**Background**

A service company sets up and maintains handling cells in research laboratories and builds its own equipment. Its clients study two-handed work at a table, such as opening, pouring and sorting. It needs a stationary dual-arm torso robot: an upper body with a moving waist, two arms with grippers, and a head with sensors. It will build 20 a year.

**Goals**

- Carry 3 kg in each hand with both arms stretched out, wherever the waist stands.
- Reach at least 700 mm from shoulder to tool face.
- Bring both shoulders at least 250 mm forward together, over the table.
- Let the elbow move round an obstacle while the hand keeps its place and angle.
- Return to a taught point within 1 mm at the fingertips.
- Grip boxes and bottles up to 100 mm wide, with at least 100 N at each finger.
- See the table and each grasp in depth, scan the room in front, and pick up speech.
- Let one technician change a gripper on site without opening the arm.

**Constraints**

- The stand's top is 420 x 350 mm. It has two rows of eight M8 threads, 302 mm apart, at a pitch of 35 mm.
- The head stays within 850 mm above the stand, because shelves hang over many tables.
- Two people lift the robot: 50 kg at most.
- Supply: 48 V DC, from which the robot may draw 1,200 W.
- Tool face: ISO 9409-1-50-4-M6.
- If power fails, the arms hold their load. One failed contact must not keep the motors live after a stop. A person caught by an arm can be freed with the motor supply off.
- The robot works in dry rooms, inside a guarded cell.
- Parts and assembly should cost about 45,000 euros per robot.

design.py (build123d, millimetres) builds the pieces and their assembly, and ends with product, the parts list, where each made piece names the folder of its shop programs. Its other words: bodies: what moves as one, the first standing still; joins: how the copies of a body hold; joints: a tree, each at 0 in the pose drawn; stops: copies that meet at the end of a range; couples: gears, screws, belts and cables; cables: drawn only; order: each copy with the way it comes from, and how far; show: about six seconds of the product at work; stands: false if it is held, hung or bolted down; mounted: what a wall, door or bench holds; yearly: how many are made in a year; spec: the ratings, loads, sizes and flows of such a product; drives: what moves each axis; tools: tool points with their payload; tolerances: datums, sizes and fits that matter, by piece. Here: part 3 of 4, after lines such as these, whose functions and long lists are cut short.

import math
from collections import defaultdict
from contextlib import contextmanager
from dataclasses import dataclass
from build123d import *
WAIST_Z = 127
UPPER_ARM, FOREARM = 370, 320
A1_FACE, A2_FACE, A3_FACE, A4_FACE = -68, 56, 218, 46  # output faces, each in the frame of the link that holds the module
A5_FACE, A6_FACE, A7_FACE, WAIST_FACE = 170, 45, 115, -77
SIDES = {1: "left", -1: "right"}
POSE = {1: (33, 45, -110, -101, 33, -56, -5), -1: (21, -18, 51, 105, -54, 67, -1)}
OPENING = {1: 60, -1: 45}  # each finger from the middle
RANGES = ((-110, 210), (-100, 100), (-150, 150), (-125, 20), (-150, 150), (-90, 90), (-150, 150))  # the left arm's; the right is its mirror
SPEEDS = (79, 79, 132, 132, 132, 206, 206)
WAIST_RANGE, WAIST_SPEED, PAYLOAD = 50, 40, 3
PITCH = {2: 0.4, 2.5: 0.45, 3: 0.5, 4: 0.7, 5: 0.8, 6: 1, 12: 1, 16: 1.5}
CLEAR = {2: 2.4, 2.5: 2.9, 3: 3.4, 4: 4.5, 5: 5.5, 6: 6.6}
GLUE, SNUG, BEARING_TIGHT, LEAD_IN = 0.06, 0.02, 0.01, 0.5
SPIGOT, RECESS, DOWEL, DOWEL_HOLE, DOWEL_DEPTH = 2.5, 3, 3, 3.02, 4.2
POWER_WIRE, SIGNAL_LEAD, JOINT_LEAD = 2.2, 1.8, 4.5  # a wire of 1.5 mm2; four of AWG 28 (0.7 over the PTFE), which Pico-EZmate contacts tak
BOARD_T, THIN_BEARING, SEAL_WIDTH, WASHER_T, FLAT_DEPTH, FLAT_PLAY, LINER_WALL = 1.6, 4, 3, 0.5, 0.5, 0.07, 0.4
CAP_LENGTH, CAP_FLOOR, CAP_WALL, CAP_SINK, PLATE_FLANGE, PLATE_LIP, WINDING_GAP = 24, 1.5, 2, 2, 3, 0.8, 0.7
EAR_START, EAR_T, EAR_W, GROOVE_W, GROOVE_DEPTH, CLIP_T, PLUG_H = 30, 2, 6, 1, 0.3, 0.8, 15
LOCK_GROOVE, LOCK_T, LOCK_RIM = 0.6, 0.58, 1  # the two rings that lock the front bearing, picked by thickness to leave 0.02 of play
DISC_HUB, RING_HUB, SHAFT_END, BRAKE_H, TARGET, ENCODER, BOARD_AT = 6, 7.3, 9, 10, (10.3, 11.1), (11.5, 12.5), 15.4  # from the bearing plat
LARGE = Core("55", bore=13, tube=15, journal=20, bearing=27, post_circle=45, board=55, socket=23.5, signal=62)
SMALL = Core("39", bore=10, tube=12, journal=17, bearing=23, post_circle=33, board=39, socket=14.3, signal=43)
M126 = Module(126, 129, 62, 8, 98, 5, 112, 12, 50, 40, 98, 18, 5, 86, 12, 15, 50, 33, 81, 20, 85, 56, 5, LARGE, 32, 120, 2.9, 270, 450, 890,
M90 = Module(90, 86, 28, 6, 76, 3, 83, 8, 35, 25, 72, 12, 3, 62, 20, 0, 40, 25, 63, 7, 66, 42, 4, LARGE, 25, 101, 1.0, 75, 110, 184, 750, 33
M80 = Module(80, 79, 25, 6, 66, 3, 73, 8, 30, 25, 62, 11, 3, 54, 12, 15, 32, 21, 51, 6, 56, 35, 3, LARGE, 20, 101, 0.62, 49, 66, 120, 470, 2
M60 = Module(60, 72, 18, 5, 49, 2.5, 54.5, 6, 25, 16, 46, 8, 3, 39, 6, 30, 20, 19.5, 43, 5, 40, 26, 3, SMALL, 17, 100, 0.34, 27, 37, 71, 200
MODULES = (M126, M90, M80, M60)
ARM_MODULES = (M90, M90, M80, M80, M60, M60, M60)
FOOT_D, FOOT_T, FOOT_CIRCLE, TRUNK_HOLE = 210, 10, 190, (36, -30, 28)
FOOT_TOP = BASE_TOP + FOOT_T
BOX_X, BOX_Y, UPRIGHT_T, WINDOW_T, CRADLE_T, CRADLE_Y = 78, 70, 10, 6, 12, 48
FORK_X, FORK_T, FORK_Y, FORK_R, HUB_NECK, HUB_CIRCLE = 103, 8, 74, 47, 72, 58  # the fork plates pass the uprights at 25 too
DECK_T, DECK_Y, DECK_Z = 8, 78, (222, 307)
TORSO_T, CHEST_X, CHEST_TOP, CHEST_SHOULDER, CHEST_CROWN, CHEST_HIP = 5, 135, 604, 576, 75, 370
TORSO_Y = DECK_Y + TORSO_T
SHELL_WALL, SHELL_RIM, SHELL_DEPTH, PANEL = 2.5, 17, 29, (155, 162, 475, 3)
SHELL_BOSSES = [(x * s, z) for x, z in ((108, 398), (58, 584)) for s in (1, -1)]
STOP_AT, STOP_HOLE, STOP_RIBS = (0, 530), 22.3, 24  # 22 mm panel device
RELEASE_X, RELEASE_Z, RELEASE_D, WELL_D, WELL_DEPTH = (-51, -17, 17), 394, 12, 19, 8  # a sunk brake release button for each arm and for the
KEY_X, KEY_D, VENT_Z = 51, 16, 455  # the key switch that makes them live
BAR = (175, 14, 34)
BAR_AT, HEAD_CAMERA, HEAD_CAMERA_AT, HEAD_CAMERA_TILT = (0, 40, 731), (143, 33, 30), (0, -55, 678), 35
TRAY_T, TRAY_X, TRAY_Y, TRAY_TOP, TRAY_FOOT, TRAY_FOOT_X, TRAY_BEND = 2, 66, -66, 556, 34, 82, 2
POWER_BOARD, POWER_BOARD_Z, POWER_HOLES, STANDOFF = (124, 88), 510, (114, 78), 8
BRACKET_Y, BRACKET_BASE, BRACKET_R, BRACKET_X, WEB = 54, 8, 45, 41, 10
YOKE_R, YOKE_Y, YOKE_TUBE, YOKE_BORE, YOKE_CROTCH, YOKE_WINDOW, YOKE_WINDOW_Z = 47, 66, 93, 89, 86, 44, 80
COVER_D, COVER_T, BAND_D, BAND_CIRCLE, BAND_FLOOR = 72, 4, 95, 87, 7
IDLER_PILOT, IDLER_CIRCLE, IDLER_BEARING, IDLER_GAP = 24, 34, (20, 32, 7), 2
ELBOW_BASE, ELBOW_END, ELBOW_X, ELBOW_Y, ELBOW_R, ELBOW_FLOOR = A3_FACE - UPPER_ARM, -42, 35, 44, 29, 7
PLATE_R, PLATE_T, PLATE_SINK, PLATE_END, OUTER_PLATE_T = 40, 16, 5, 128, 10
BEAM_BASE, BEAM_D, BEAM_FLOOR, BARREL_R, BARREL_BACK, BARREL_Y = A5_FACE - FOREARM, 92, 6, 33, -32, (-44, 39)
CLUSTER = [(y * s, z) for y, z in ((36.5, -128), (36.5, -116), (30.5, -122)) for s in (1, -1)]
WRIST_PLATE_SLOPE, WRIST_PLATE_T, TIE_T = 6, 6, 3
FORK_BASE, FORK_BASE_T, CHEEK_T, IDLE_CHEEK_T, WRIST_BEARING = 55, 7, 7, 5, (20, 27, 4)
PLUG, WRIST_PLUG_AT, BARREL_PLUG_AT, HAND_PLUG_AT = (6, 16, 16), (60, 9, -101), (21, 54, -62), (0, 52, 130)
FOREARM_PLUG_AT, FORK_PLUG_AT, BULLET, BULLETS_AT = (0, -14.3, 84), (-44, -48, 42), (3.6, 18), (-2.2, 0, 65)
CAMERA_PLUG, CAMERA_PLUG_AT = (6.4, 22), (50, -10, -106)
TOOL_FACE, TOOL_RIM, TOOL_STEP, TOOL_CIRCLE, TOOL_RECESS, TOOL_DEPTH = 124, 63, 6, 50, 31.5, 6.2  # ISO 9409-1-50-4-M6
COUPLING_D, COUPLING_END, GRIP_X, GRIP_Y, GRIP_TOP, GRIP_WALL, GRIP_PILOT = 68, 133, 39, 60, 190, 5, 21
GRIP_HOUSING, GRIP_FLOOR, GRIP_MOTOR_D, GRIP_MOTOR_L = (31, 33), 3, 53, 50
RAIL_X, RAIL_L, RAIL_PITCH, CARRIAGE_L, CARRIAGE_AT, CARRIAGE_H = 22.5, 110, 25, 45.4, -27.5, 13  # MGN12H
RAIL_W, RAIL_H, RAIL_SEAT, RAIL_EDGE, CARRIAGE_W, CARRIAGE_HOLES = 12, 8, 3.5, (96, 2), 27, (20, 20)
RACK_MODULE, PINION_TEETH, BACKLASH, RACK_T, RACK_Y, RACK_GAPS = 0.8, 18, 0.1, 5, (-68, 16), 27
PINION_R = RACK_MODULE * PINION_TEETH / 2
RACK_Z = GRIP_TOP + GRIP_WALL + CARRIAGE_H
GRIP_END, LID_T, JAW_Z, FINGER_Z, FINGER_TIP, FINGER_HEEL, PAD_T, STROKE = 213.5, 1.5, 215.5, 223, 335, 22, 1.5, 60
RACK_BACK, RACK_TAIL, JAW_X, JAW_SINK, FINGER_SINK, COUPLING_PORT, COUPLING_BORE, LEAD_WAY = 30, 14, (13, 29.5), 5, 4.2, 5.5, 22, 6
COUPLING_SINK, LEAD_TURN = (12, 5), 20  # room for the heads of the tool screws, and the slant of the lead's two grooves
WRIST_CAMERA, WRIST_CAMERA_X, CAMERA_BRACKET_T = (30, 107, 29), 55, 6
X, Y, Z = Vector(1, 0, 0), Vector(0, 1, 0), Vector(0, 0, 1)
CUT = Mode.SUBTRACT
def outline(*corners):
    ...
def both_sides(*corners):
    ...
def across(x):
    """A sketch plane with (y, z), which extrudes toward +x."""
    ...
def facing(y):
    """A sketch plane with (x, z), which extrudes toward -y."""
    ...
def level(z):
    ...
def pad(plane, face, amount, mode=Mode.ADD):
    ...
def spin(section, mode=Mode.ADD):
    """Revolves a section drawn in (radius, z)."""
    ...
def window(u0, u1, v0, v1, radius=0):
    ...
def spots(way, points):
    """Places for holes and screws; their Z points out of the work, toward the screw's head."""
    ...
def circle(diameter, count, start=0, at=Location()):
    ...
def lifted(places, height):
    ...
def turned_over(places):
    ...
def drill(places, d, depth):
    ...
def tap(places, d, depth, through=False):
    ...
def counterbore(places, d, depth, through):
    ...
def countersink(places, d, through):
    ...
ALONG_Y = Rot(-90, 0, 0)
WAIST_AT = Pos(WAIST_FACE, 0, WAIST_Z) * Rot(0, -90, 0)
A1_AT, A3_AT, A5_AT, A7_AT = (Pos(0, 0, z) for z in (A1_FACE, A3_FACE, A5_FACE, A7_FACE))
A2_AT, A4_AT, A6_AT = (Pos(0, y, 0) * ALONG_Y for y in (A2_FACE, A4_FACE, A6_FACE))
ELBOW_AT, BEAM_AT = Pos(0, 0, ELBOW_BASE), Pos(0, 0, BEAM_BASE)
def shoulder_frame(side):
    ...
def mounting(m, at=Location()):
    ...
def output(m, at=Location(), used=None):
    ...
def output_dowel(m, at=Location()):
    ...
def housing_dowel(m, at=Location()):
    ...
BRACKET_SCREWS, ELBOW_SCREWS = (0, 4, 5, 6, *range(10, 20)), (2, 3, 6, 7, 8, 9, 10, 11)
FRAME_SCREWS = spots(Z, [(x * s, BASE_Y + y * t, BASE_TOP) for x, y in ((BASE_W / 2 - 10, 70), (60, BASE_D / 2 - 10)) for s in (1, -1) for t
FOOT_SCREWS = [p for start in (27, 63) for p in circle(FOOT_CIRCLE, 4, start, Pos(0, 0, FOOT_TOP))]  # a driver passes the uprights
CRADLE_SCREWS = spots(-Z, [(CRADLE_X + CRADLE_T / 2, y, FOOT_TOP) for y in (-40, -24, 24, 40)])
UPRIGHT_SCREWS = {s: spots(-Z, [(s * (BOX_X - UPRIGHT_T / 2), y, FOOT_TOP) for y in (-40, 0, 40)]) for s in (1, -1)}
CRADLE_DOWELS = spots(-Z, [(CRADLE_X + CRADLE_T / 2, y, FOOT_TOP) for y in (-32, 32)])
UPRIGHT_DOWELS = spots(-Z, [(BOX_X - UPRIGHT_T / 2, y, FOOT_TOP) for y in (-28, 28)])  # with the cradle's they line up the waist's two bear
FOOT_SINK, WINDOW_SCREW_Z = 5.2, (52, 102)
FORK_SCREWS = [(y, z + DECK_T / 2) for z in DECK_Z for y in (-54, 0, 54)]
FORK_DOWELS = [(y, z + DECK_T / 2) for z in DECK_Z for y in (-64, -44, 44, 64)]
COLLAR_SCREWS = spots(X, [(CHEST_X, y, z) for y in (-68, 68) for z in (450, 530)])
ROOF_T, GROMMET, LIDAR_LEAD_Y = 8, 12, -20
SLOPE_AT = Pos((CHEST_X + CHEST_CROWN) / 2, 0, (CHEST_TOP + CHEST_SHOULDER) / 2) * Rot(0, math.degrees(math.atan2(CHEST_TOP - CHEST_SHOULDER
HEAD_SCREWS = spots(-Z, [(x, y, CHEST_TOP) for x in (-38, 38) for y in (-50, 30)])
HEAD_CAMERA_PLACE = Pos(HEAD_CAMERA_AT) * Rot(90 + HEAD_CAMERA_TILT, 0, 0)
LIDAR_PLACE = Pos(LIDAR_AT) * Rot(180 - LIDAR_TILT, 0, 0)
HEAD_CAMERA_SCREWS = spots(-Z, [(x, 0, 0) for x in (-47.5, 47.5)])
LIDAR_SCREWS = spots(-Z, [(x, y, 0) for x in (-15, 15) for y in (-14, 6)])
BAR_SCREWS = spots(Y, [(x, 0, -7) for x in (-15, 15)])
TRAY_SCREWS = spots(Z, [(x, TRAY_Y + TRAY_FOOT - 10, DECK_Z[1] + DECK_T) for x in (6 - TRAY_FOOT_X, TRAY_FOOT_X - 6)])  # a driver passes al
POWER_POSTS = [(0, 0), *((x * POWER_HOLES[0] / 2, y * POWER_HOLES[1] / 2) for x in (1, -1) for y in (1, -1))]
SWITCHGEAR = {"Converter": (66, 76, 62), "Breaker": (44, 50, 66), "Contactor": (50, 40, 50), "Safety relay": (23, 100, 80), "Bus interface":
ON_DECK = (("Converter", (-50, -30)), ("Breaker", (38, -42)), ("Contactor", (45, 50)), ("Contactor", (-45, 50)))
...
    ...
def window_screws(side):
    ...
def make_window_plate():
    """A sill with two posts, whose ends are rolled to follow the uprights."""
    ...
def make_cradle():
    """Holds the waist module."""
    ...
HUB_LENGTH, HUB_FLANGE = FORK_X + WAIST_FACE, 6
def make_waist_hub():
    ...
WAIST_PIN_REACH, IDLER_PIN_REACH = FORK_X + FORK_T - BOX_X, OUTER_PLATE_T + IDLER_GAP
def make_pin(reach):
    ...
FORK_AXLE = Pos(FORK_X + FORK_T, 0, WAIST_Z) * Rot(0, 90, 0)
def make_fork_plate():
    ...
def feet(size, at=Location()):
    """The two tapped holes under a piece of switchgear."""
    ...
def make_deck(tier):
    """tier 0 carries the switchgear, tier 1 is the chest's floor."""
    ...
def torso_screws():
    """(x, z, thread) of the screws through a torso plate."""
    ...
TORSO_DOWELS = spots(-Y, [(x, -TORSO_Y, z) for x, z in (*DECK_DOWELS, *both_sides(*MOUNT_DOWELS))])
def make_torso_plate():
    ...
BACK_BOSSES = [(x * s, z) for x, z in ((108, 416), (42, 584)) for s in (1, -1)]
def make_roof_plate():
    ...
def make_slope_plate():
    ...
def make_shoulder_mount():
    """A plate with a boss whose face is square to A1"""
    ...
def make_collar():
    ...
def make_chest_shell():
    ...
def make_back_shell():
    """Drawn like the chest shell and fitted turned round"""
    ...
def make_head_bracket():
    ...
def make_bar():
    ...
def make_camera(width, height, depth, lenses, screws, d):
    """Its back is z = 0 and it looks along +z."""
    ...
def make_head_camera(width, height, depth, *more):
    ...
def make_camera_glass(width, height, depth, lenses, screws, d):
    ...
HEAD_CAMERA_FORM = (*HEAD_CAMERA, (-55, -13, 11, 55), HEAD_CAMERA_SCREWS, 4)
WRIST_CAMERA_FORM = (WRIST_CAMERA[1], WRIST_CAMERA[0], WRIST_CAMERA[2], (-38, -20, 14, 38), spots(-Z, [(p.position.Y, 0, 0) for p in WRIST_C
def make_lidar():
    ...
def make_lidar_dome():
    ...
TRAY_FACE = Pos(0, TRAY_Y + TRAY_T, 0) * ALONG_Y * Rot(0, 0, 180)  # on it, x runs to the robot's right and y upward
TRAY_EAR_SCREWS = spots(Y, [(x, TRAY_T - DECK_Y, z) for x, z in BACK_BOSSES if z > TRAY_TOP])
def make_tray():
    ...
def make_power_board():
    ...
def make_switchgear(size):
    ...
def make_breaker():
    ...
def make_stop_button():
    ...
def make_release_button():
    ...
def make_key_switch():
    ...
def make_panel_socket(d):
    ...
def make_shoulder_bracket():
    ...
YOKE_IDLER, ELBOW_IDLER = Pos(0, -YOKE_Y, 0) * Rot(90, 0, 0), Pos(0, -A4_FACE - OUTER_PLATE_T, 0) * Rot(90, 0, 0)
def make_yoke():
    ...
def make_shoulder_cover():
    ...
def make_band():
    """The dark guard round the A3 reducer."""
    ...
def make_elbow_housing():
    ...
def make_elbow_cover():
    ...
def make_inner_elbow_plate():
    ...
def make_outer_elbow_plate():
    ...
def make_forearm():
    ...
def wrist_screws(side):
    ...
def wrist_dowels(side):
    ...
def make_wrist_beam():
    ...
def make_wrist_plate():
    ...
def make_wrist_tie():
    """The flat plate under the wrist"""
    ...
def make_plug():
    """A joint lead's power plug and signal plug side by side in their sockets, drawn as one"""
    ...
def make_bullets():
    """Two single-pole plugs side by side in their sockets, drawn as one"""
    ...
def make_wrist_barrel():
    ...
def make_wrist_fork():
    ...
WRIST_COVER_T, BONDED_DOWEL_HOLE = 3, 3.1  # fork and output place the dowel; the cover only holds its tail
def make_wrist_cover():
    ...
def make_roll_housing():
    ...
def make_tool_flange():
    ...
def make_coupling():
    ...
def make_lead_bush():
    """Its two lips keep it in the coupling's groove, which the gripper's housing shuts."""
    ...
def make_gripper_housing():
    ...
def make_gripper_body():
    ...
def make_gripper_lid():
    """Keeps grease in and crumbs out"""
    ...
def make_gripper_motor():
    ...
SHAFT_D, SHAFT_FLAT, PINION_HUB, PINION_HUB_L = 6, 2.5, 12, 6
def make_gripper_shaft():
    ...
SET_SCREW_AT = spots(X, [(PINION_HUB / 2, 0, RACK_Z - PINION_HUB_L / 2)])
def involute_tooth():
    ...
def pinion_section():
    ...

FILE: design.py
def make_pinion():
    """Its D bore carries the torque, and the set screw only keeps it on"""
    with BuildPart() as part:
        spin(pinion_section())
        with BuildSketch(level(RACK_Z - PINION_HUB_L)):
            Circle((SHAFT_D + SNUG) / 2)
            add(window(SHAFT_FLAT + SNUG / 2, SHAFT_D, -SHAFT_D, SHAFT_D), mode=CUT)
        extrude(amount=PINION_HUB_L + RACK_T, mode=CUT)
        with BuildSketch(level(RACK_Z)):
            Circle(PINION_R + 2 * RACK_MODULE)
            Circle(PINION_R - 1.25 * RACK_MODULE, mode=CUT)
            with PolarLocations(0, PINION_TEETH):
                add(involute_tooth(), mode=CUT)
        extrude(amount=RACK_T, mode=CUT)
        tap(SET_SCREW_AT, 3, PINION_HUB / 2 - 2, through=True)
    return part.part


def make_set_screw(d):
    with BuildPart() as part:
        ring(0, d, -d, 0)
    return part.part


def rail_section(play=0):
    side = RAIL_W / 2 + play
    corners = both_sides((side, 0), (side, 4.8), (side - 1, 5.8), (side, 6.8), (side, RAIL_H + play))
    return outline(*((RAIL_X + x, GRIP_TOP + GRIP_WALL + z) for x, z in corners))


def make_rail():
    with BuildPart() as part:
        pad(facing(RAIL_L / 2), rail_section(), RAIL_L)
        counterbore(lifted(RAIL_SCREWS, RAIL_H), 3, RAIL_H - RAIL_SEAT, RAIL_H)
    return part.part


def make_carriage():
    with BuildPart() as part:
        pad(level(RACK_Z), Pos(RAIL_X, CARRIAGE_AT) * window(-CARRIAGE_W / 2, CARRIAGE_W / 2, -CARRIAGE_L / 2, CARRIAGE_L / 2, 3), 3 - CARRIAGE_H)
        pad(facing(RAIL_L / 2), rail_section(0.05), RAIL_L, CUT)
        drill(CARRIAGE_SCREWS, 3, 3.5)
    return part.part


RACK_PITCH = math.pi * RACK_MODULE


def make_rack(teeth=True):
    """Drawn with the fingers shut"""
    slope, gap = math.tan(math.radians(20)), RACK_PITCH / 4 + BACKLASH / 4
    flank = [(PINION_R + h * RACK_MODULE, gap - h * RACK_MODULE * slope) for h in (-1.1, 1.25)]
    tips, ear = PINION_R - RACK_MODULE, RAIL_X + CARRIAGE_W / 2
    y0, y1 = (CARRIAGE_AT + s * (CARRIAGE_HOLES[1] / 2 + 4) for s in (-1, 1))
    with BuildPart() as part:
        with BuildSketch(level(RACK_Z)):
            add(outline((tips, RACK_Y[1]), (tips, RACK_Y[0]), (RACK_TAIL, RACK_Y[0]), (RACK_TAIL, y0, 5.2), (ear, y0), (ear, y1), (RACK_BACK, y1, 5.2), (RACK_BACK, RACK_Y[1])))
            if teeth:
                with Locations(*[(0, RACK_PITCH * (1 - k)) for k in range(RACK_GAPS + 1)]):
                    add(outline(*flank, *((x, -y) for x, y in reversed(flank))), mode=CUT)
        extrude(amount=RACK_T)
        countersink(lifted(CARRIAGE_SCREWS, RACK_T), 3, RACK_T)
        tap(JAW_SCREWS, 3, RACK_T, through=True)
    return part.part


def make_jaw():
    """Joins a finger to its rack."""
    with BuildPart() as part:
        pad(level(JAW_Z), window(-13.5, JAW_X[1], PAD_T, FINGER_HEEL, 1), FINGER_Z - JAW_Z)
        pad(level(RACK_Z + RACK_T), window(*JAW_X, PAD_T, RACK_Y[1], 1), JAW_Z - RACK_Z - RACK_T)
        counterbore(lifted(JAW_SCREWS, FINGER_Z - RACK_Z - RACK_T), 3, JAW_SINK, FINGER_Z - RACK_Z - RACK_T)
        counterbore(lifted(FINGER_SCREWS, FINGER_Z - JAW_Z), 4, FINGER_SINK, FINGER_Z - JAW_Z)
    return part.part


def finger_face(inset=0):
    return outline(*both_sides((13 - inset, FINGER_Z + 4 * inset), (12.5 - inset, 280), (8 - inset, FINGER_TIP - inset, 4)))


def make_finger():
    with BuildPart() as part:
        pad(across(-13), outline((PAD_T, FINGER_Z), (FINGER_HEEL, FINGER_Z), (24, 229, 4), (21, 278, 150), (13, 326, 12), (4, FINGER_TIP), (PAD_T, FINGER_TIP)), 26)
        pad(facing(25), finger_face(), 25, Mode.INTERSECT)
        with BuildSketch(facing(25)):  # the back is hollow between slanting ribs
            add(outline(*both_sides((7, 238, 2), (4, 300, 2))))
            for k in range(3):
                with Locations((0, 248 + 11 * k)):
                    Rectangle(24, 2, rotation=35 * (-1) ** k, mode=CUT)
        extrude(amount=11, mode=CUT)
        drill(FINGER_SCREWS, 5, 10)
    return part.part


def make_finger_pad():
    with BuildPart() as part:
        pad(facing(PAD_T), finger_face(0.5), PAD_T)
    return part.part


def make_camera_bracket():
    front = WRIST_CAMERA_X + WRIST_CAMERA[0] / 2 - 2
    with BuildPart() as part:
        with BuildSketch(level(GRIP_TOP)):
            add(window(-4, front, -52, 52, 5))
            add(window(-40, GRIP_HOUSING[0] + 0.5, -GRIP_HOUSING[1] - 0.5, GRIP_HOUSING[1] + 0.5, 16), mode=CUT)
        extrude(amount=-CAMERA_BRACKET_T)
        drill(lifted(BRACKET_TO_BODY + WRIST_CAMERA_SCREWS, CAMERA_BRACKET_T), CLEAR[3], CAMERA_BRACKET_T)
    return part.part


# ---------------------------------------------------------------- what goes where, and in which order

SILVER, BLACK = "anodised aluminium", "#1b1b1d anodised"
AL, AL_HARD, NYLON = "aluminium 6061-T6", "aluminium 7075-T6", "PA12"
PIECES, MAKERS, PLACES, BODIES = {}, {}, defaultdict(list), defaultdict(list)
JOINS, JOINTS, COUPLES, DRIVES, STOPS, TOOLS, CABLES, ORDER, INSTALLED = ([] for _ in range(9))
open_groups = [ORDER]


def xyz(v):
    return [round(c, 6) for c in v]


def toward(frame, way=Z):
    return (frame * Pos(way)).position - frame.position


def made(name, maker, *sizes, material=AL, finish=SILVER):
    MAKERS[name], PIECES[name] = (maker, sizes), {"folder": name.lower().replace(" ", "_"), "material": material, "finish": finish}


def bought(name, label, maker, *sizes, **facts):
    MAKERS[name], PIECES[name] = (maker, sizes), {"bought": label, **facts}


def tapped(places, d, depth):
    return [{"male": False, "d": d, "pitch": PITCH[d], "from": xyz(p.position), "to": xyz((p * Pos(0, 0, -depth)).position)} for p in places]


def place(piece, frame, body):
    PLACES[piece].append(frame)
    BODIES[body].append(name := f"{piece}-{len(PLACES[piece])}")
    return name


def step(copies, way=None, travel=0):
    open_groups[-1].append({"put": copies, **({"from": xyz(way), "travel": travel} if way else {})})


def fit(piece, frame, body, way=None, travel=0):
    step([name := place(piece, frame, body)], way, travel)
    return name


@contextmanager
def aside(name, way, travel):
    """What is fitted inside this block is built on the bench, and then put in as one."""
    open_groups.append([])
    yield
    steps = open_groups.pop()
    open_groups[-1].append({"group": name, "steps": steps})
    step(["@" + name], way, travel)


def screws(d, length, frame, places, body, standard="ISO4762", bright=False):
    """Each goes in with medium thread locker, which is not listed as a join"""
    kind = {"ISO4762": "Cap screw", "ISO7380": "Button screw", "ISO10642": "Sunk screw"}[standard]
    piece = f"{kind} M{d}x{length}" + " A2" * bright
    bought(piece, f"{standard} M{d}x{length}", make_screw, standard, d, length, finish="stainless steel" if bright else "blackened steel")
    step([place(piece, frame * p, body) for p in places], toward(frame * places[0]), length + 5)


def dowels(frame, places, body, d=DOWEL, length=8, into=None):
    """into: the copy in which they are bonded, where their other hole is open."""
    bought(piece := f"Dowel {d}x{length}", f"ISO2338 {d}x{length}", make_dowel, d, length)
    step(names := [place(piece, frame * p, body) for p in lifted(places, -length / 2)], toward(frame * places[0]), length)
    JOINS.extend([name, into, "glue"] for name in names if into)


def inserts(d, length, frame, places, body, into):
    bought(piece := f"Insert M{d}x{length}", f"INSERT M{d}x{length}", make_insert, d, length)
    step(names := [place(piece, frame * p, body) for p in places], toward(frame * places[0]), length + 2)
    JOINS.extend([name, into, "press"] for name in names)  # knurled, and melted in with a hot tip


def bearing(size, frame, inner_body, outer_body, way, travel):
    number = {(20, 27, 4): 6704, (17, 23, 4): 6703, (15, 21, 4): 6702, (12, 18, 4): 6701, (20, 32, 7): 6804}[size]
    clearance = " C3" if number in (6704, 6703) else ""  # their thin rings are pressed onto the rotor shafts and into the housings
    label = "BEARING 6804" if number == 6804 else f"ball bearing {number}-ZZ{clearance}, {size[0]} x {size[1]} x {size[2]}"
    bought(f"Inner ring {number}", label, make_inner_ring, *size, material="steel", finish="steel")
    bought(f"Outer ring {number}", label, make_outer_ring, *size, material="steel", finish="steel")
    step(rings := [place(f"Inner ring {number}", frame, inner_body), place(f"Outer ring {number}", frame, outer_body)], way, travel)
    return rings


for m in MODULES:
    c, n = m.core, m.d
    made(f"Housing {n}", make_housing, m, material=AL_HARD)
    made(f"Rotor shaft {n}", make_rotor_shaft, m, material="alloy steel 42CrMo4", finish="steel")
    made(f"Bearing plate {n}", make_bearing_plate, m, material=AL_HARD)
    made(f"Cap {n}", make_cap, m, material=AL_HARD)
    made(f"Cable tube {n}", make_cable_tube, m, material=AL_HARD)
    made(f"Driver board {c.name}", make_driver_board, c, material="FR4", finish="green plastic")
    reducer = f"strain wave reducer size {m.size}, {n} x {m.gear}, cup {m.spline} x {m.cup}, ratio {m.ratio}, with crossed roller output bearing; {m.rated} N m mean, {m.peak} peak, {m.momentary} momentary"
    for name, maker, share, facts in (("Output ring", make_output_ring, 0.33, {"threads": tapped(output(m), m.out_screw, m.output_width - 0.5)}), ("Roller ring", make_roller_ring, 0.29, {}),
                                      ("Circular spline", make_circular_spline, 0.25, {}), ("Flexspline", make_flexspline, 0.05, {}), ("Wave generator", make_wave_generator, 0.08, {})):
        bought(f"{name} {n}", reducer, maker, m, material="steel", finish="blackened steel", grams=round(share * m.reducer_grams), **facts)
    motor = f"frameless brushless motor {m.stator} x {m.stator_back - m.stator_front}, 48 V, {m.motor_torque} N m"
    bought(f"Stator {n}", motor, make_stator, m, material="steel", finish="copper", grams=round(0.77 * m.motor_grams))
    bought(f"Rotor {n}", motor, make_rotor, m, material="steel", finish="steel", grams=round(0.23 * m.motor_grams))
    brake = f"spring-applied brake {m.brake} x {BRAKE_H}, {m.brake_torque} N m, 24 V 4 W, disc on a diaphragm hub"
    bought(f"Brake {n}", brake, make_brake, m, material="steel", finish="zinc steel", grams=m.brake_grams, threads=tapped(brake_posts(c), 2, 6))
    bought(f"Brake disc {n}", brake, make_brake_disc, c, material="steel", finish="dark grey paint", grams=11 if c is LARGE else 6)
for c in (LARGE, SMALL):
    encoder = f"inductive dual ring encoder, bore {c.tube}, absolute, 17 bits at the motor and 19 at the output, BiSS-C, 5 V"
    bought(f"Encoder stator {c.name}", encoder, make_encoder_stator, c, material="FR4", finish="green plastic", grams=3)
    bought(f"Motor encoder ring {c.name}", encoder, make_motor_encoder_ring, c, material="aluminium", finish="dark grey paint", grams=3)
    bought(f"Output encoder ring {c.name}", encoder, make_output_encoder_ring, c, material="aluminium", finish="dark grey paint", grams=2, threads=tapped(ring_screw(c), 2, RING_WALL))
    for name, d in (("Shaft seal", c.journal), ("Hub seal", c.nose)):
        bought(f"{name} {c.name}", f"radial shaft seal {d} x {d + 6} x {SEAL_WIDTH}, NBR", make_ring, d, d + 6, SEAL_WIDTH, material="rubber NBR", finish="black rubber", grams=2)
    bought(f"Retaining ring {c.name}", f"spiral retaining ring for a {c.end} mm shaft", make_ring, c.end - 2 * GROOVE_DEPTH, c.end + 2.4, CLIP_T, material="spring steel", finish="blackened steel", flexible=True)
    for name, seat_name, inside, outside in (("Bore lock ring", f"{c.bearing} mm bore", c.bearing - 2 * LOCK_RIM, c.bearing + 2 * GROOVE_DEPTH),
                                             ("Shaft lock ring", f"{c.journal} mm shaft", c.journal - 2 * GROOVE_DEPTH, c.journal + 2 * LOCK_RIM)):
        bought(f"{name} {c.name}", f"spiral retaining ring for a {seat_name}, in graded thicknesses", make_ring, inside, outside, LOCK_T, material="spring steel", finish="blackened steel", flexible=True)
    bought(f"Wave washer {c.name}", f"wave washer for a {c.bearing} mm bearing seat, 1.5 high when free", make_ring, c.bearing - 3, c.bearing - 0.2, WASHER_T, material="spring steel", finish="blackened steel", flexible=True)

for name, maker, *sizes in (("Base frame", make_base_frame), ("Base plate", make_base_plate), ("Foot", make_foot), ("Left upright", make_upright, 1), ("Right upright", make_upright, -1),
                            ("Window plate", make_window_plate), ("Cradle", make_cradle), ("Fork plate", make_fork_plate), ("Waist deck", make_deck, 0), ("Chest floor", make_deck, 1),
                            ("Torso plate", make_torso_plate), ("Roof plate", make_roof_plate), ("Slope plate", make_slope_plate), ("Shoulder bracket", make_shoulder_bracket),
                            ("Yoke", make_yoke), ("Shoulder cover", make_shoulder_cover), ("Elbow housing", make_elbow_housing), ("Elbow cover", make_elbow_cover),
                            ("Inner elbow plate", make_inner_elbow_plate), ("Outer elbow plate", make_outer_elbow_plate), ("Forearm", make_forearm), ("Wrist beam", make_wrist_beam),
                            ("Wrist plate", make_wrist_plate), ("Wrist tie", make_wrist_tie), ("Wrist barrel", make_wrist_barrel), ("Wrist fork", make_wrist_fork),
                            ("Tool flange", make_tool_flange), ("Coupling", make_coupling)):
    made(name, maker, *sizes)
for name, maker, *sizes in (("Waist hub", make_waist_hub), ("Waist pin", make_pin, WAIST_PIN_REACH), ("Idler pin", make_pin, IDLER_PIN_REACH), ("Shoulder mount", make_shoulder_mount), ("Wrist cover", make_wrist_cover)):
    made(name, maker, *sizes, material=AL_HARD)
for name, maker in (("Roll housing", make_roll_housing), ("Gripper housing", make_gripper_housing), ("Gripper body", make_gripper_body), ("Jaw", make_jaw)):
    made(name, maker, finish=BLACK)
for name, maker, finish in (("Collar", make_collar, "#c8c8c6 paint"), ("Chest shell", make_chest_shell, "#e9e6e2 paint"), ("Back shell", make_back_shell, "#e9e6e2 paint"), ("Head bracket", make_head_bracket, "black plastic"),
                            ("Band", make_band, "black plastic"), ("Finger", make_finger, "#e8701a plastic"), ("Camera bracket", make_camera_bracket, "black plastic"),
                            ("Gripper lid", make_gripper_lid, "black plastic")):
    made(name, maker, material=NYLON, finish=finish)
made("Tray", make_tray, material="aluminium 5052-H32", finish="aluminium")
made("Power board", make_power_board, material="FR4", finish="green plastic")
made("Pinion", make_pinion, material="steel C45", finish="blackened steel")
made("Rack", make_rack, material="steel C45", finish="blackened steel")
made("Finger pad", make_finger_pad, material="rubber", finish="black rubber")
bought("Bar", "microphone array bar, USB, 5 V 1 W", make_bar, material="ABS", finish="black plastic", grams=60)

for name, maker, form, grams in (("Head camera", make_head_camera, HEAD_CAMERA_FORM, 115), ("Wrist camera", make_camera, WRIST_CAMERA_FORM, 70)):
    label = f"stereo depth camera {form[0]} mm, USB, 5 V 3 W"
    bought(name, label, maker, *form, material="aluminium", finish="#d8d8d6 paint", grams=grams, threads=tapped(form[4], form[5], 2 * form[5]))
    bought(name + " glass", label, make_camera_glass, *form, material="glass", finish="black plastic", grams=8)
LIDAR = "360 degree lidar, 24 V 7 W"
bought("Lidar", LIDAR, make_lidar, material="aluminium", finish="#d8d8d6 paint", grams=230, threads=tapped(LIDAR_SCREWS, 3, 7))
bought("Lidar dome", LIDAR, make_lidar_dome, material="PC", finish="black plastic", grams=35)
for name, label, finish, grams in (("Converter", "DC-DC converter 48 V to 24 V 10 A", "black paint", 300), ("Breaker", "two-pole circuit breaker 60 V DC 25 A", "white plastic", 150),
                                   ("Contactor", "contactor 60 V DC 50 A, coil 24 V, with mirror contact", "black plastic", 170), ("Safety relay", "two-channel safety relay 24 V 2 W, with monitored reset and four 6 A contacts", "yellow plastic", 140),
                                   ("Bus interface", "Ethernet to three CAN FD buses, and USB hub, 24 V 3 W", "dark grey paint", 80), ("Braking resistor", "braking resistor 3.3 ohm 100 W, ten times that for 2 s, with thermal switch", "aluminium", 160)):
    size = SWITCHGEAR[name]
    bought(name, label, *((make_breaker,) if name == "Breaker" else (make_switchgear, size)), material="ABS" if "plastic" in finish else "aluminium", finish=finish, grams=grams, threads=tapped(feet(size), 4, 8))
bought("Stop button", "emergency stop switch 22 mm, two break contacts 24 V 2 A", make_stop_button, material="PA6", finish="red plastic", grams=40,
       threads=[{"male": True, "d": 22, "pitch": 1, "from": [0, 0, 0], "to": [0, 0, -14]}])
bought("Stop button nut", "ring nut M22 x 1", make_ring, 22, 29, 6, material="PA6", finish="black plastic", threads=[{"male": False, "d": 22, "pitch": 1, "from": [0, 0, 6], "to": [0, 0, 0]}])
for name, label, maker, d, pitch, finish, grams in (
        ("Release button", f"push button {RELEASE_D} mm, make contact 24 V 2 A", make_release_button, RELEASE_D, 0.75, "black plastic", 5),
        ("Key switch", f"key switch {KEY_D} mm, spring return, one make and one break contact 24 V 3 A", make_key_switch, KEY_D, 1, "dark grey plastic", 15)):
    bought(name, label, maker, material="PA6", finish=finish, grams=grams, threads=[{"male": True, "d": d, "pitch": pitch, "from": [0, 0, 0], "to": [0, 0, -10]}])
    bought(name + " nut", f"ring nut M{d} x {pitch}", make_ring, d, d + 4, 3, material="PA6", finish="black plastic", threads=[{"male": False, "d": d, "pitch": pitch, "from": [0, 0, 3], "to": [0, 0, 0]}])
for name, label, d, grams in (("Inlet", "hybrid panel socket M16, 48 V 32 A and data", 16, 25), ("Stop socket", "panel socket M12, 8 poles, 24 V 2 A", 12, 15)):
    bought(name, label, make_panel_socket, d, material="brass", finish="nickel", grams=grams, threads=[{"male": True, "d": d, "pitch": PITCH[d], "from": [0, 0, 0], "to": [0, 0, -10]}])
bought("Standoff", f"STANDOFF M3x{STANDOFF}", make_ring, 3, 4.2, STANDOFF)
GRIP_MOTOR, GUIDE = f"flat planetary gear motor {GRIP_MOTOR_D} x {GRIP_MOTOR_L} with encoder, CAN driver and 24 V brake, 48 V 30 W, 1.7 N m", f"linear guide MGN12H, rail {RAIL_L}"
bought("Gripper motor", GRIP_MOTOR, make_gripper_motor, material="steel", finish="steel", grams=290, threads=tapped(GRIP_MOTOR_SCREWS, 3, 7))
bought("Gripper shaft", GRIP_MOTOR, make_gripper_shaft, material="steel", finish="steel", grams=6)
bought("Rail", GUIDE, make_rail, material="steel", finish="steel", grams=70)
bought("Carriage", GUIDE, make_carriage, material="steel", finish="steel", grams=54, threads=tapped(CARRIAGE_SCREWS, 3, 3.5))
bought("Lead plug", "six-pole lead coupling: XT30 plug and socket (2 x 15 A) beside a four-pole signal plug and socket (4 x 2 A, AWG 28)", make_plug, material="PA6", finish="#e0a020 plastic", grams=4)
bought("Bullet plug", f"two sleeved 2 mm bullet plugs and sockets, 15 A, each {BULLET[0]} across; plus and minus of opposite gender", make_bullets, material="brass", finish="black plastic", grams=2)
bought("Camera plug", f"round push-pull plug and socket, {CAMERA_PLUG[0]} mm, for USB", make_ring, 0, *CAMERA_PLUG, material="brass", finish="black plastic", grams=4)
bought("Lead bush", f"slit silicone grommet {LEAD_WAY} x {LEAD_WAY} for a {JOINT_LEAD} mm lead", make_lead_bush, material="silicone", finish="black rubber")
bought("Set screw", "ISO4026 M3x3", make_set_screw, 3)
bought("Ring set screw", "ISO4026 M2x2", make_set_screw, 2)


def hinge(name, on, moves, frame, **more):
    JOINTS.append({"name": name, "type": "hinge", "on": on, "moves": moves, "at": xyz(frame.position), "axis": xyz(toward(frame)), **more})


def module(m, joint, fixed, out, on, moves, limits, speed, floor=None):
    """Builds a module on the bench and screws it into its link. fixed and out: the output face as the two links see it; floor: of the next link, if leads pass through it.
    Its zero is stored in its driver on the bench, with both dowel holes in a gauge; the dowels carry that zero into the links."""
    c, n, rotor = m.core, m.d, joint + " rotor"
    front, back, at = toward(fixed), -toward(fixed), lambda depth: fixed * Pos(0, 0, -depth)
    size = (c.journal, c.bearing, THIN_BEARING)
    rear = at(m.plate_back)

    def retain(depth, kind="Retaining ring", body=rotor):
        open_groups[-1].append({"put": [place(f"{kind} {c.name}", at(depth), body)], "in_place": "wound"})

    with aside(joint + " module", front, m.length + 10):
        housing = fit(f"Housing {n}", fixed, on)
        dowels(fixed, turned_over(housing_dowel(m)), on, into=housing)
        front_rings = bearing(size, at(m.bearing_back), rotor, on, back, m.length)
        retain(m.bearing_back + LOCK_T, "Bore lock ring", on)
        stator = fit(f"Stator {n}", fixed, on, back, 45)
        with aside(joint + " shaft", back, m.length):
            shaft = fit(f"Rotor shaft {n}", fixed, rotor)
            magnets = fit(f"Rotor {n}", fixed, rotor, back, 50)
            back_rings = bearing(size, at(m.stator_back + 0.5 + THIN_BEARING), rotor, on, back, 25)
        retain(m.bearing_front, "Shaft lock ring")
        seal = fit(f"Shaft seal {c.name}", at(m.seal_back), on, front, m.gear)
        fit(f"Wave washer {c.name}", at(m.stator_back + 0.5 + THIN_BEARING + WASHER_T), on, back, 20)
        fit(f"Bearing plate {n}", fixed, on, back, 25)
        step([place(f"Brake {n}", rear, on), disc := place(f"Brake disc {n}", rear, rotor)], back, 30)
        screws(m.cap_screw, 10, rear, turned_over(brake_screws(m, -EAR_T)), on)  # cap and driver come off while the brake holds
        target = fit(f"Motor encoder ring {c.name}", rear, rotor, back, 20)
        retain(m.plate_back + RING_HUB + CLIP_T)
        wave = fit(f"Wave generator {n}", fixed, rotor, front, m.gear)
        retain(m.wave_front)
        with aside(joint + " reducer", front, m.length + 5):
            step(gear := [place(f"Circular spline {n}", fixed, on), place(f"Roller ring {n}", fixed, on), place(f"Output ring {n}", out, moves), place(f"Flexspline {n}", out, moves)])
            hub_seal = fit(f"Hub seal {c.name}", out * Pos(0, 0, -m.output_width - SEAL_WIDTH), moves, back, m.gear)
            tube = fit(f"Cable tube {n}", out, moves, front, m.length + 5)
        screws(m.bolt, m.tie_length, fixed, ties(m, tie_head_z(m)), on)  # tightened while the rotor turns slowly, which centres the reducer
        fit(f"Output encoder ring {c.name}", rear, moves, back, 20)
        fit("Ring set screw", rear * ring_screw(c)[0] * Pos(0, 0, 2 - RING_WALL - SNUG / 2), moves, toward(rear, X), 20)
        fit(f"Encoder stator {c.name}", rear, on, back, 20)
        fit(f"Driver board {c.name}", at(m.board_front) * Rot(180, 0, 0), on, back, 15)
        screws(2, 10, fixed, turned_over(posts(c, -m.board_back)), on)
        with aside(joint + " cap", back, 30):
            cap = fit(f"Cap {n}", fixed, on)
            tube_rings = bearing((c.tube, c.tube + 6, THIN_BEARING), at(m.length - 1), moves, on, front, 30)
        screws(m.cap_screw, 30, fixed, turned_over(cap_screws(m, CAP_SINK - m.length)), on)
        if floor:
            bought(liner := f"Cable liner {n}", f"silicone grommet sleeve {c.bore} x {LINER_WALL}, cut to length", make_liner, m, floor + 1, material="silicone", finish="black rubber")
            JOINS.append([fit(liner, out, moves, front, m.length + 15), tube, "press"])
    screws(m.bolt, m.bolt_length, fixed, lifted(mounting(m), m.mount + bolt_head_z(m)), on)
    JOINS.extend([[seal, housing, "press"], [hub_seal, gear[3], "press"], [front_rings[1], housing, "press"], [stator, housing, "glue"], [magnets, shaft, "glue"],
                  [front_rings[0], shaft, "press"], [back_rings[0], shaft, "press"], [tube, gear[2], "glue"], [tube_rings[1], cap, "press"],
                  *([hub, shaft, "glue"] for hub in (wave, disc, target))])
    hinge(joint, on, moves, fixed, range=list(limits))
    hinge(rotor, on, rotor, fixed)
    INSTALLED.append((m, fixed, on))
    COUPLES.append({"follows": rotor, "drive": joint, "ratio": -m.ratio, "between": [wave, gear[3]], "unit": True})
    DRIVES.append({"joint": joint, "by": [stator, magnets], "rated": m.rated, "peak": m.peak, "speed": speed, "brake": True})


def idler_bearing(size, frame, inner_body, outer_body, into):
    """frame: the mouth of the seat."""
    rings = bearing(size, frame * Pos(0, 0, -size[2]), inner_body, outer_body, toward(frame), 12)
    JOINS.append([rings[1], into, "press"])  # the inner ring slides on its pin


def grommet(hole_d, wall, frame, body, into):
    bought(piece := f"Grommet {hole_d}x{wall}", f"slit rubber grommet for a {hole_d} mm hole in a {wall} mm wall", make_grommet, hole_d, wall, material="rubber EPDM", finish="black rubber")
    JOINS.append([fit(piece, frame, body, toward(frame), wall + 6), into, "press"])


def idler_pin(piece, frame, body, length=10):
    fit(piece, frame, body, toward(frame), 45)
    screws(3, length, frame, circle(IDLER_CIRCLE, 4, 45, Pos(0, 0, 3)), body, "ISO7380")


HOME, HALF_TURN = Location(), Rot(0, 0, 180)
TURNED = {1: HOME, -1: HALF_TURN}
LIDAR_LEAD_AT = HALF_TURN * SLOPE_AT * Pos(0, LIDAR_LEAD_Y, 0)


def build_waist():
    body = "base"
    fit("Base frame", HOME, body)
    fit("Inlet", INLET, body, Y, 40)
    fit("Stop socket", STOP_SOCKET, body, Y, 40)
    fit("Base plate", HOME, body, Z, 20)
    screws(5, 16, HOME, FRAME_SCREWS, body, "ISO10642", bright=True)
    with aside("lower waist", Z, 30):
        foot = fit("Foot", HOME, body)
        grommet(TRUNK_HOLE[2], FOOT_T, Pos(*TRUNK_HOLE[:2], FOOT_TOP), body, foot)
        dowels(HOME, turned_over(CRADLE_DOWELS + UPRIGHT_DOWELS), body, 4, 16, foot)
        fit("Cradle", HOME, body, Z, 20)
        screws(5, 16, HOME, lifted(CRADLE_SCREWS, FOOT_T - FOOT_SINK), body)
        module(M126, "waist", WAIST_AT, WAIST_AT, body, "torso", (-WAIST_RANGE, WAIST_RANGE), WAIST_SPEED)
        fit("Left upright", HOME, body, Z, 20)
        screws(5, 16, HOME, lifted(UPRIGHT_SCREWS[1], FOOT_T - FOOT_SINK), body)
        fit("Right upright", HOME, body, -X, 50)
        screws(5, 20, HOME, lifted(UPRIGHT_SCREWS[-1], FOOT_T), body, "ISO10642")
        idler_bearing(IDLER_BEARING, Pos(BOX_X, 0, WAIST_Z) * Rot(0, 90, 0), "torso", body, "Left upright-1")
        for side in SIDES:
            fit("Window plate", TURNED[side], body, -side * Y, 30)
        for side in SIDES:
            screws(3, 14, HOME, window_screws(side), body, "ISO7380")
    screws(5, 16, HOME, FOOT_SCREWS, body, "ISO10642", bright=True)


def build_torso():
    body = "torso"
    deck_dowels = spots(-X, [(-FORK_X, y, z) for y, z in FORK_DOWELS])
    dowels(WAIST_AT, output_dowel(M126), body)
    fit("Waist hub", WAIST_AT, body, -X, 20)
    screws(M126.out_screw, 16, WAIST_AT, lifted(output(M126), HUB_FLANGE), body)
    dowels(WAIST_AT, circle(HUB_CIRCLE, 4, 45, Pos(0, 0, HUB_LENGTH)), body, 6, 16, "Waist hub-1")
    fit("Fork plate", HALF_TURN, body, -X, 20)
    screws(6, 20, HALF_TURN, circle(HUB_CIRCLE, 8, 22.5, FORK_AXLE), body, "ISO7380")
    with aside("waist deck", X, 220):
        fit("Waist deck", HOME, body)
        dowels(HOME, deck_dowels[:4], body, 4, 16, "Waist deck-1")
        for piece, at in ON_DECK:
            fit(piece, frame := Pos(*at, DECK_Z[0] + DECK_T), body, Z, 10)
            screws(4, 14, frame, lifted(feet(SWITCHGEAR[piece]), DECK_T), body)
    screws(4, 16, HALF_TURN, spots(X, [(FORK_X + FORK_T, y, z) for y, z in FORK_SCREWS[:3]]), body, "ISO7380")
    with aside("chest floor", X, 20):
        fit("Chest floor", HOME, body)
        dowels(HOME, deck_dowels[4:], body, 4, 16, "Chest floor-1")
    screws(4, 16, HALF_TURN, spots(X, [(FORK_X + FORK_T, y, z) for y, z in FORK_SCREWS[3:]]), body, "ISO7380")
    dowels(HALF_TURN, deck_dowels, body, 4, 16, fit("Fork plate", HOME, body, X, 20))
    idler_pin("Waist pin", FORK_AXLE, body)
    screws(4, 16, HOME, spots(X, [(FORK_X + FORK_T, y, z) for y, z in FORK_SCREWS]), body, "ISO7380")
    with aside("tray", Z, 20):
        tray = fit("Tray", HOME, body)
        board = TRAY_FACE * Pos(0, POWER_BOARD_Z, STANDOFF - TRAY_T)
        step(names := [place("Standoff", board * Pos(x, y, -STANDOFF), body) for x, y in POWER_POSTS], -Y, 15)
        JOINS.extend([name, tray, "press"] for name in names)
        fit("Power board", board, body, Y, 10)
        screws(3, 6, board, [Pos(x, y, BOARD_T) for x, y in POWER_POSTS], body)
        for piece, at in ON_TRAY:
            fit(piece, frame := TRAY_FACE * Pos(*at), body, Y, 10)
            screws(4, 8, frame, lifted(feet(SWITCHGEAR[piece]), TRAY_T), body, "ISO7380")
    screws(4, 10, HOME, lifted(TRAY_SCREWS, TRAY_T), body, "ISO7380")

    def plate_screws(frame, plate):
        dowels(frame, lifted(TORSO_DOWELS, -6), body, 4, 12, plate)
        for d, length in ((4, 12), (5, 16)):
            screws(d, length, frame, spots(-Y, [(x, -TORSO_Y, z) for x, z, thread in torso_screws() if thread == d]), body, "ISO10642")
    front = fit("Torso plate", HOME, body, -Y, 20)
    for side in SIDES:
        fit("Shoulder mount", TURNED[side], body, side * X, 60)
        slope = fit("Slope plate", TURNED[side] * SLOPE_AT, body, Z, 30)
    grommet(GROMMET, ROOF_T, LIDAR_LEAD_AT, body, slope)
    with aside("head", Z, 40):
        head = fit("Head bracket", HOME, body)
        inserts(4, 8, HOME, HEAD_SCREWS, body, head)
        inserts(3, 4, Pos(BAR_AT), BAR_SCREWS, body, head)
        step([place("Lidar", LIDAR_PLACE, body), place("Lidar dome", LIDAR_PLACE, body)], toward(LIDAR_PLACE, Y), 90)
        screws(3, 10, LIDAR_PLACE, lifted(LIDAR_SCREWS, 5), body)
        step([place("Head camera", HEAD_CAMERA_PLACE, body), place("Head camera glass", HEAD_CAMERA_PLACE, body)], toward(HEAD_CAMERA_PLACE), 50)
        screws(4, 10, HEAD_CAMERA_PLACE, lifted(HEAD_CAMERA_SCREWS, 5), body)
        fit("Bar", Pos(BAR_AT), body, Y, 10)
        screws(3, 18, Pos(BAR_AT), lifted(BAR_SCREWS, BAR[1]), body)
        fit("Roof plate", HOME, body, -Z, 10)
        screws(4, 16, HOME, lifted(HEAD_SCREWS, ROOF_T), body)
    plate_screws(HOME, front)
    screws(4, 8, HOME, TRAY_EAR_SCREWS, body, "ISO7380")
    bosses = spots(Y, [(x, -TORSO_Y, z) for x, z in SHELL_BOSSES])
    with aside("chest shell", -Y, 20):
        inserts(4, 8, HOME, bosses, body, fit("Chest shell", HOME, body))
    screws(4, 12, HOME, lifted(bosses, TORSO_T), body)
    plate_screws(HALF_TURN, fit("Torso plate", HALF_TURN, body, Y, 20))


def close_back():
    with aside("back shell", Y, 40):
        fit("Back shell", HALF_TURN, "torso")
        fit("Stop button", button := spots(Y, [(STOP_AT[0], TORSO_Y + SHELL_DEPTH, STOP_AT[1])])[0], "torso", Y, 60)
        fit("Stop button nut", button * Pos(0, 0, -SHELL_WALL - 6), "torso", -Y, 50)
        for piece, x, sunk in (*(("Release button", x, WELL_DEPTH) for x in RELEASE_X), ("Key switch", KEY_X, 0)):
            fit(piece, button := Pos(x, TORSO_Y + SHELL_DEPTH - sunk, RELEASE_Z) * ALONG_Y, "torso", Y, 30)
            fit(piece + " nut", button * Pos(0, 0, -SHELL_WALL - 3), "torso", -Y, 30)
    screws(4, 12, HALF_TURN, spots(-Y, [(x, -TORSO_Y - 7, z) for x, z in BACK_BOSSES]), "torso")


def arm_frames(side):
    """The frames of the shoulder's root and of the seven links. The wrist and the gripper of the right arm are fitted turned round."""
    q = POSE[side]
    root = shoulder_frame(side)
    shoulder = root * Rot(0, 0, q[0])
    upper = shoulder * Rot(0, q[1], 0)
    elbow = upper * Rot(0, 0, q[2]) * Pos(0, 0, UPPER_ARM)
    fore = elbow * Rot(0, q[3], 0)
    wrist = fore * Rot(0, 0, q[4]) * Pos(0, 0, FOREARM)
    fork = wrist * Rot(0, q[5], 0)
    return root, shoulder, upper, elbow, fore, wrist, fork, fork * Rot(0, 0, q[6]) * TURNED[side]


def links(side):
    return ["torso"] + [f"{SIDES[side]} {link}" for link in ("shoulder", "upper arm", "elbow", "forearm", "wrist", "wrist fork", "hand")]


def build_arm(side):
    root, shoulder, upper, elbow, fore, wrist, fork, hand = arm_frames(side)
    body = links(side)

    def axis(k, fixed, out, floor=None):
        limits = sorted(side * limit - POSE[side][k] for limit in RANGES[k])
        module(ARM_MODULES[k], f"{SIDES[side]} A{k + 1}", fixed, out, body[k], body[k + 1], limits, SPEEDS[k], floor)

    axis(0, root * A1_AT * TURNED[side], shoulder * A1_AT, BRACKET_BASE)
    fit("Collar", TURNED[side], "torso", toward(root), 70)
    screws(3, 16, TURNED[side], COLLAR_SCREWS, "torso", "ISO7380")
    dowels(shoulder, output_dowel(M90, A1_AT), body[1])
    bracket = fit("Shoulder bracket", shoulder, body[1], toward(shoulder), 20)
    screws(3, 14, shoulder, lifted(output(M90, A1_AT, BRACKET_SCREWS), BRACKET_BASE), body[1])
    idler_bearing(IDLER_BEARING, shoulder * Pos(0, -BRACKET_Y, 0) * Rot(90, 0, 0), body[2], body[1], bracket)
    axis(1, shoulder * A2_AT, upper * A2_AT)

    fit("Yoke", upper, body[2], toward(upper), 130)
    with aside(f"{SIDES[side]} shoulder cover", toward(upper, Y), 20):  # its dowel passes through the yoke into the output
        cover = fit("Shoulder cover", upper * A2_AT, body[2])
        dowels(upper, turned_over(lifted(output_dowel(M90, A2_AT), 2)), body[2], DOWEL, 12, cover)
    screws(3, 12, upper, lifted(output(M90, A2_AT), YOKE_Y - A2_FACE - 3), body[2])
    idler_pin("Idler pin", upper * YOKE_IDLER, body[2])
    axis(2, upper * A3_AT, elbow * ELBOW_AT, ELBOW_FLOOR)
    fit("Band", upper, body[2], toward(upper), 40)
    screws(2.5, 12, upper, lifted(BAND_SCREWS, BAND_FLOOR), body[2])

    dowels(elbow, output_dowel(M80, ELBOW_AT), body[3])
    fit("Elbow housing", elbow, body[3], toward(elbow), 20)
    screws(3, 12, elbow, lifted(output(M80, ELBOW_AT, ELBOW_SCREWS), ELBOW_FLOOR), body[3])
    axis(3, elbow * A4_AT, fore * A4_AT)
    dowels(elbow, turned_over(SEAM_DOWELS), body[3])
    cover = fit("Elbow cover", elbow, body[3], toward(elbow, -Y), 50)
    screws(3, 16, elbow, lifted(SEAM_SCREWS, 10), body[3])
    idler_bearing(IDLER_BEARING, elbow * Pos(0, -ELBOW_Y, 0) * Rot(90, 0, 0), body[4], body[3], cover)

    dowels(fore, output_dowel(M80, A4_AT), body[4])
    fit("Inner elbow plate", fore, body[4], toward(fore, Y), 20)
    screws(3, 16, fore, lifted(output(M80, A4_AT), PLATE_T - PLATE_SINK), body[4])
    dowels(fore, turned_over(INNER_PLATE_DOWELS), body[4])
    fit("Forearm", fore, body[4], toward(fore, -Y), 20)
    screws(3, 16, fore, lifted(INNER_PLATE_SCREWS, PLATE_T - PLATE_SINK), body[4])
    fit("Outer elbow plate", fore, body[4], toward(fore, -Y), 20)
    idler_pin("Idler pin", fore * ELBOW_IDLER, body[4])
    screws(3, 12, fore, lifted(OUTER_PLATE_SCREWS, OUTER_PLATE_T - 3.5), body[4])
    top = wrist * TURNED[side]
    axis(4, fore * A5_AT, top * BEAM_AT, BEAM_FLOOR)
    fit("Lead plug", fore * Pos(FOREARM_PLUG_AT) * Rot(0, 0, 90), body[4], toward(fore, -Z), 15)
    fit("Bullet plug", fore * Pos(BULLETS_AT), body[4], toward(fore, -Z), 10)

    dowels(top, output_dowel(M60, BEAM_AT), body[5])
    fit("Wrist beam", top, body[5], toward(top), 20)
    screws(3, 12, top, lifted(output(M60, BEAM_AT), BEAM_FLOOR), body[5])
    fit("Wrist tie", top, body[5], toward(top, -X), 10)
    screws(3, 10, top, lifted(wrist_screws(-1)[:len(CLUSTER)], TIE_T), body[5], "ISO7380")
    barrel = fit("Wrist barrel", wrist, body[5], toward(wrist), 70)
    screws(3, 10, top, lifted(wrist_screws(-1)[len(CLUSTER):], TIE_T), body[5], "ISO7380")
    dowels(top, wrist_dowels(1), body[5])
    fit("Wrist plate", top, body[5], toward(top, X), 10)
    for length, places in ((16, wrist_screws(1)[:len(CLUSTER)]), (10, wrist_screws(1)[len(CLUSTER):])):
        screws(3, length, top, lifted(places, length - 6), body[5])
    idler_bearing(WRIST_BEARING, wrist * Pos(0, BARREL_Y[0], 0) * Rot(90, 0, 0), body[6], body[5], barrel)
    axis(5, wrist * A6_AT, fork * A6_AT)
    for (x, y, z), way in ((WRIST_PLUG_AT, toward(top, X)), (BARREL_PLUG_AT, toward(wrist, Y))):
        fit("Lead plug", wrist * Pos(side * x, y, z), body[5], way, 20)
    x, y, z = CAMERA_PLUG_AT
    fit("Camera plug", wrist * Pos(side * x, y, z) * Rot(0, side * 90, 0), body[5], toward(top, X), 20)

    fit("Wrist fork", fork, body[6], toward(fork), 80)
    driven, idle = fork * A6_AT * Pos(0, 0, CHEEK_T), fork * WRIST_IDLE_AT * Pos(0, 0, IDLE_CHEEK_T)
    with aside(f"{SIDES[side]} wrist cover", toward(driven), 20):  # its dowel passes through the fork into the output
        cover = fit("Wrist cover", driven, body[6])
        dowels(driven, lifted(output_dowel(M60), WRIST_COVER_T - 7), body[6], DOWEL, 14, cover)
    screws(3, 16, driven, lifted(output(M60), WRIST_COVER_T), body[6], "ISO7380")
    cover = fit("Wrist cover", idle, body[6], toward(idle), 15)
    screws(3, 8, idle, lifted(output(M60, used=(0, 2, 4)), WRIST_COVER_T), body[6], "ISO7380")
    grommet(GROMMET, WRIST_COVER_T + CHEEK_T + SPIGOT, idle * Pos(0, 0, WRIST_COVER_T), body[6], cover)
    fit("Roll housing", fork, body[6], toward(fork), 10)
    screws(3, 35, fork, ROLL_SCREWS, body[6])
    axis(6, fork * A7_AT, hand * A7_AT)
    x, y, z = FORK_PLUG_AT
    fit("Lead plug", fork * Pos(side * x, y, z) * ALONG_Y, body[6], toward(fork, -side * X), 20)
    dowels(hand, output_dowel(M60, A7_AT), body[7])
    fit("Tool flange", hand, body[7], toward(hand), 20)
    screws(3, 10, hand, lifted(output(M60, A7_AT), TOOL_FACE - A7_FACE - 4), body[7])
    build_gripper(side, hand, body[7])

def build_gripper(side, hand, body):
    name, out, opening = SIDES[side], toward(hand), OPENING[side]
    grip, turn = f"{name} grip", math.degrees(opening / PINION_R)
    with aside(f"{name} coupling", out, 15):  # its dowel clocks the flange and the gripper
        coupling = fit("Coupling", hand, body)
        dowels(hand, lifted(TOOL_DOWEL, 3), body, 6, 18, coupling)
    screws(6, 12, hand, lifted(TOOL_SCREWS, COUPLING_END - COUPLING_SINK[1] - TOOL_FACE), body, "ISO7380")
    spun, groove = hand * Rot(0, 0, turn), hand * LEAD_GROOVE[side]
    pads, jaws = [], [(f"{name} jaw {k}", frame, frame * Pos(0, opening, 0)) for k, frame in enumerate((hand, hand * HALF_TURN), 1)]
    with aside(f"{name} gripper", out, 15):  # it goes on and comes off whole, with its lead
        fit("Gripper body", hand, body)
        with aside(f"{name} gripper motor", -out, 30):
            step(motor := [place("Gripper motor", hand, body), place("Gripper shaft", spun, f"{name} pinion")])
            pinion = fit("Pinion", spun, f"{name} pinion", out, 20)
            fit("Set screw", spun * SET_SCREW_AT[0] * Pos(0, 0, -0.5), f"{name} pinion", toward(spun, X), 20)
        screws(3, 10, hand, lifted(GRIP_MOTOR_SCREWS, GRIP_WALL), body)
        fit("Gripper housing", hand, body, -out, 60)  # the motor's lead and plug pass straight through the hole in its floor
        screws(3, 12, hand, lifted(GRIP_SCREWS, GRIP_WALL), body, "ISO7380")
        fit("Camera bracket", hand, body, -out, 60)
        screws(3, 10, hand, lifted(BRACKET_TO_BODY, CAMERA_BRACKET_T), body)
        camera = hand * Pos(WRIST_CAMERA_X, 0, GRIP_TOP) * Rot(0, 0, 90)
        step([place("Wrist camera", camera, body), place("Wrist camera glass", camera, body)], out, 30)
        screws(3, 10, hand, lifted(WRIST_CAMERA_SCREWS, CAMERA_BRACKET_T), body)
        for jaw, frame, slid in jaws:
            step(guide := [place("Rail", frame, body), place("Carriage", slid, jaw)], out, 25)
            for places, carriage_at in ((RAIL_SCREWS[:3], STROKE), (RAIL_SCREWS[3:], 0)):  # the carriage is slid off the holes
                screws(3, 8, frame, lifted(places, RAIL_SEAT), body)
                if carriage_at != opening:
                    open_groups[-1][-1]["aside"] = {guide[1]: xyz(toward(frame, Y) * (carriage_at - opening))}
            rack = fit("Rack", slid, jaw, out, 15)
            screws(3, 8, slid, lifted(CARRIAGE_SCREWS, RACK_T), jaw, "ISO10642")
            JOINTS.append({"name": jaw, "type": "slide", "on": body, "moves": jaw, "at": xyz((slid * Pos(RAIL_X, CARRIAGE_AT, RACK_Z)).position), "axis": xyz(toward(frame, Y)), "range": [-opening, STROKE - opening]})
            COUPLES.append({"follows": jaw, "drive": grip, "ratio": math.radians(PINION_R), "between": [rack, pinion]})
            STOPS.append({"joint": jaw, "at": STROKE - opening, "between": [guide[1], f"Gripper body-{len(PLACES['Gripper body'])}"]})
        fit("Gripper lid", hand, body, out, 25)
        screws(3, 8, hand, lifted(LID_SCREWS, 4), body)
        for jaw, frame, slid in jaws:
            with aside(jaw + " finger", out, 15):
                finger = fit("Finger", slid, jaw)
                inserts(4, 8, slid, FINGER_SCREWS, jaw, finger)
                pads.append(fit("Finger pad", slid, jaw, toward(slid, -Y), 5))
                fit("Jaw", slid, jaw, -out, 10)
                screws(4, 12, slid, lifted(FINGER_SCREWS, FINGER_Z - JAW_Z - FINGER_SINK), jaw)
            screws(3, 10, slid, lifted(JAW_SCREWS, FINGER_Z - RACK_Z - RACK_T - JAW_SINK), jaw)
            JOINS.append([pads[-1], finger, "glue"])
        fit("Lead bush", groove, body, -out, 10)
        fit("Lead plug", groove * Pos(HAND_PLUG_AT) * ALONG_Y * Rot(0, 0, 90), body, toward(groove, Y), 20)
    screws(3, 70, hand, lifted(GRIP_BOLTS, GRIP_WALL), body)
    hinge(grip, body, f"{name} pinion", hand, range=[-turn, math.degrees(STROKE / PINION_R) - turn])
    DRIVES.append({"joint": grip, "by": motor, "rated": 1.7, "peak": 1.9, "speed": 900, "brake": True})  # 120 N at each finger
    STOPS.extend({"joint": f"{name} jaw {k}", "at": -opening, "between": pads} for k in (1, 2))
    TOOLS.append({"on": f"Tool flange-{len(PLACES['Tool flange'])}", "at": xyz((hand * Pos(0, 0, FINGER_TIP - 30)).position), "payload_kg": PAYLOAD})


build_waist()
build_torso()
for side in SIDES:
    build_arm(side)
close_back()


#   48 V motor rail: two contactors in series, power board, and five feeds of 1.5 mm2 on XT30 plugs, each with a 15 A fuse: the waist; A1 and A2 of each arm; A3 to A7 and the gripper of each arm.
#     At rated torque and full speed they carry 6, 6.5 and 14 A, and for the ramps 10, 10 and 19 A. The controller keeps their sum under 19 A, as the converter can take 5.6 of the supply's 25.
#     The contactors close on 4.7 ohm (10 A), which charges the rail's 1500 uF; transistors on the board bridge it once the rail has passed 42 V.
#     The board's chopper feeds the braking resistor above 55.5 V through a 20 A fuse: 17 A and 930 W, where stopping a loaded downward move at peak torque returns 600 W.
#     The resistor's thermal switch lies in the stop circuit.
#   24 V logic rail: converter (10 A), power board (7.5 A fuse, and 1.5 to 4 A for each lead), then the safety relay, the bus interface (which feeds the lidar), and the controller of every driver and gripper.
#   24 V brake rail: from the logic rail through two contacts of the safety relay in series, with a 1.5 A fuse for each arm and for the waist, on 2 A contacts. No motor can feed it.
#     The brakes lift one after the other and are then held at half voltage, so an arm's eight take 0.5 A at most (1.3 A if all had their full 24 V).
#   5 V: the bus interface's USB hub (3 A) feeds the three cameras and the bar; each driver makes its own 7.7 V for its gates, 5 V for its encoder, and 3.3 V.
# Each joint's motor, brake and encoder hang on its own driver board by three short leads.
# A joint lead has six wires: 48 V and 0 V on a power plug; logic rail, brake rail and a CAN pair on a signal plug. It goes in at one side of a driver and out at the other.
# The drivers of A5 to A7 have soldered tails in place of power sockets, and get their signal plugs on the bench; the tails end in couplings that lie in the open.
# From A2 to A3 only the signal wires go on, beside the arm's second feed.
# Each arm and the waist have a bus of their own, ended by the gripper, or by a resistor plug in the spare socket of the waist's driver; that plug is not drawn
# The stop button and the stop socket (for a pendant with stop and reset buttons, and for a guard) lie in series in both channels of the safety relay.
# It drops both contactors, each by a contact of its own, and cuts the brake rail: all 17 drives lose their supply and their brakes close, whatever a sinking joint feeds back.
# Only the reset button starts them again, through the mirror contacts of both contactors, so a welded one is found.
# The release buttons are dead until the key switch is held turned, which also opens the stop circuit. A button then feeds the brake rail of one arm or of the waist.
# It is tapped once and then held (tap and pause 0.1 to 1 s each). Only on this call do the drivers short their windings and lift their brakes, and they drop them again whenever the joint passes
# 5 degrees a second. A brake rail that is simply on while the motor rail is dead (a blown feed fuse, a contactor that hasn't closed) keeps the brakes shut and is reported as a fault.
# A gripper lifts its brake only for a commanded move, so it keeps its load.
# In A1 and A3 the joint leads are threaded first, one plug after the other, then the camera's lead with its round plug. In A5 the camera's lead goes first; the joint lead
# follows from the wrist with its flat signal plug (6.6 x 1.6) and its two bullet plugs ahead, so no XT30 passes that tube.
# Leads are tied to the links at both ends of each loop; the ties are not drawn
DARK, RED = "black rubber", "#b5501c plastic"
TRUNK_WIRE, FEED, USB_LEAD = 4.4, 4, 4
BEND, TAIL_PITCH = 3 * JOINT_LEAD, 6
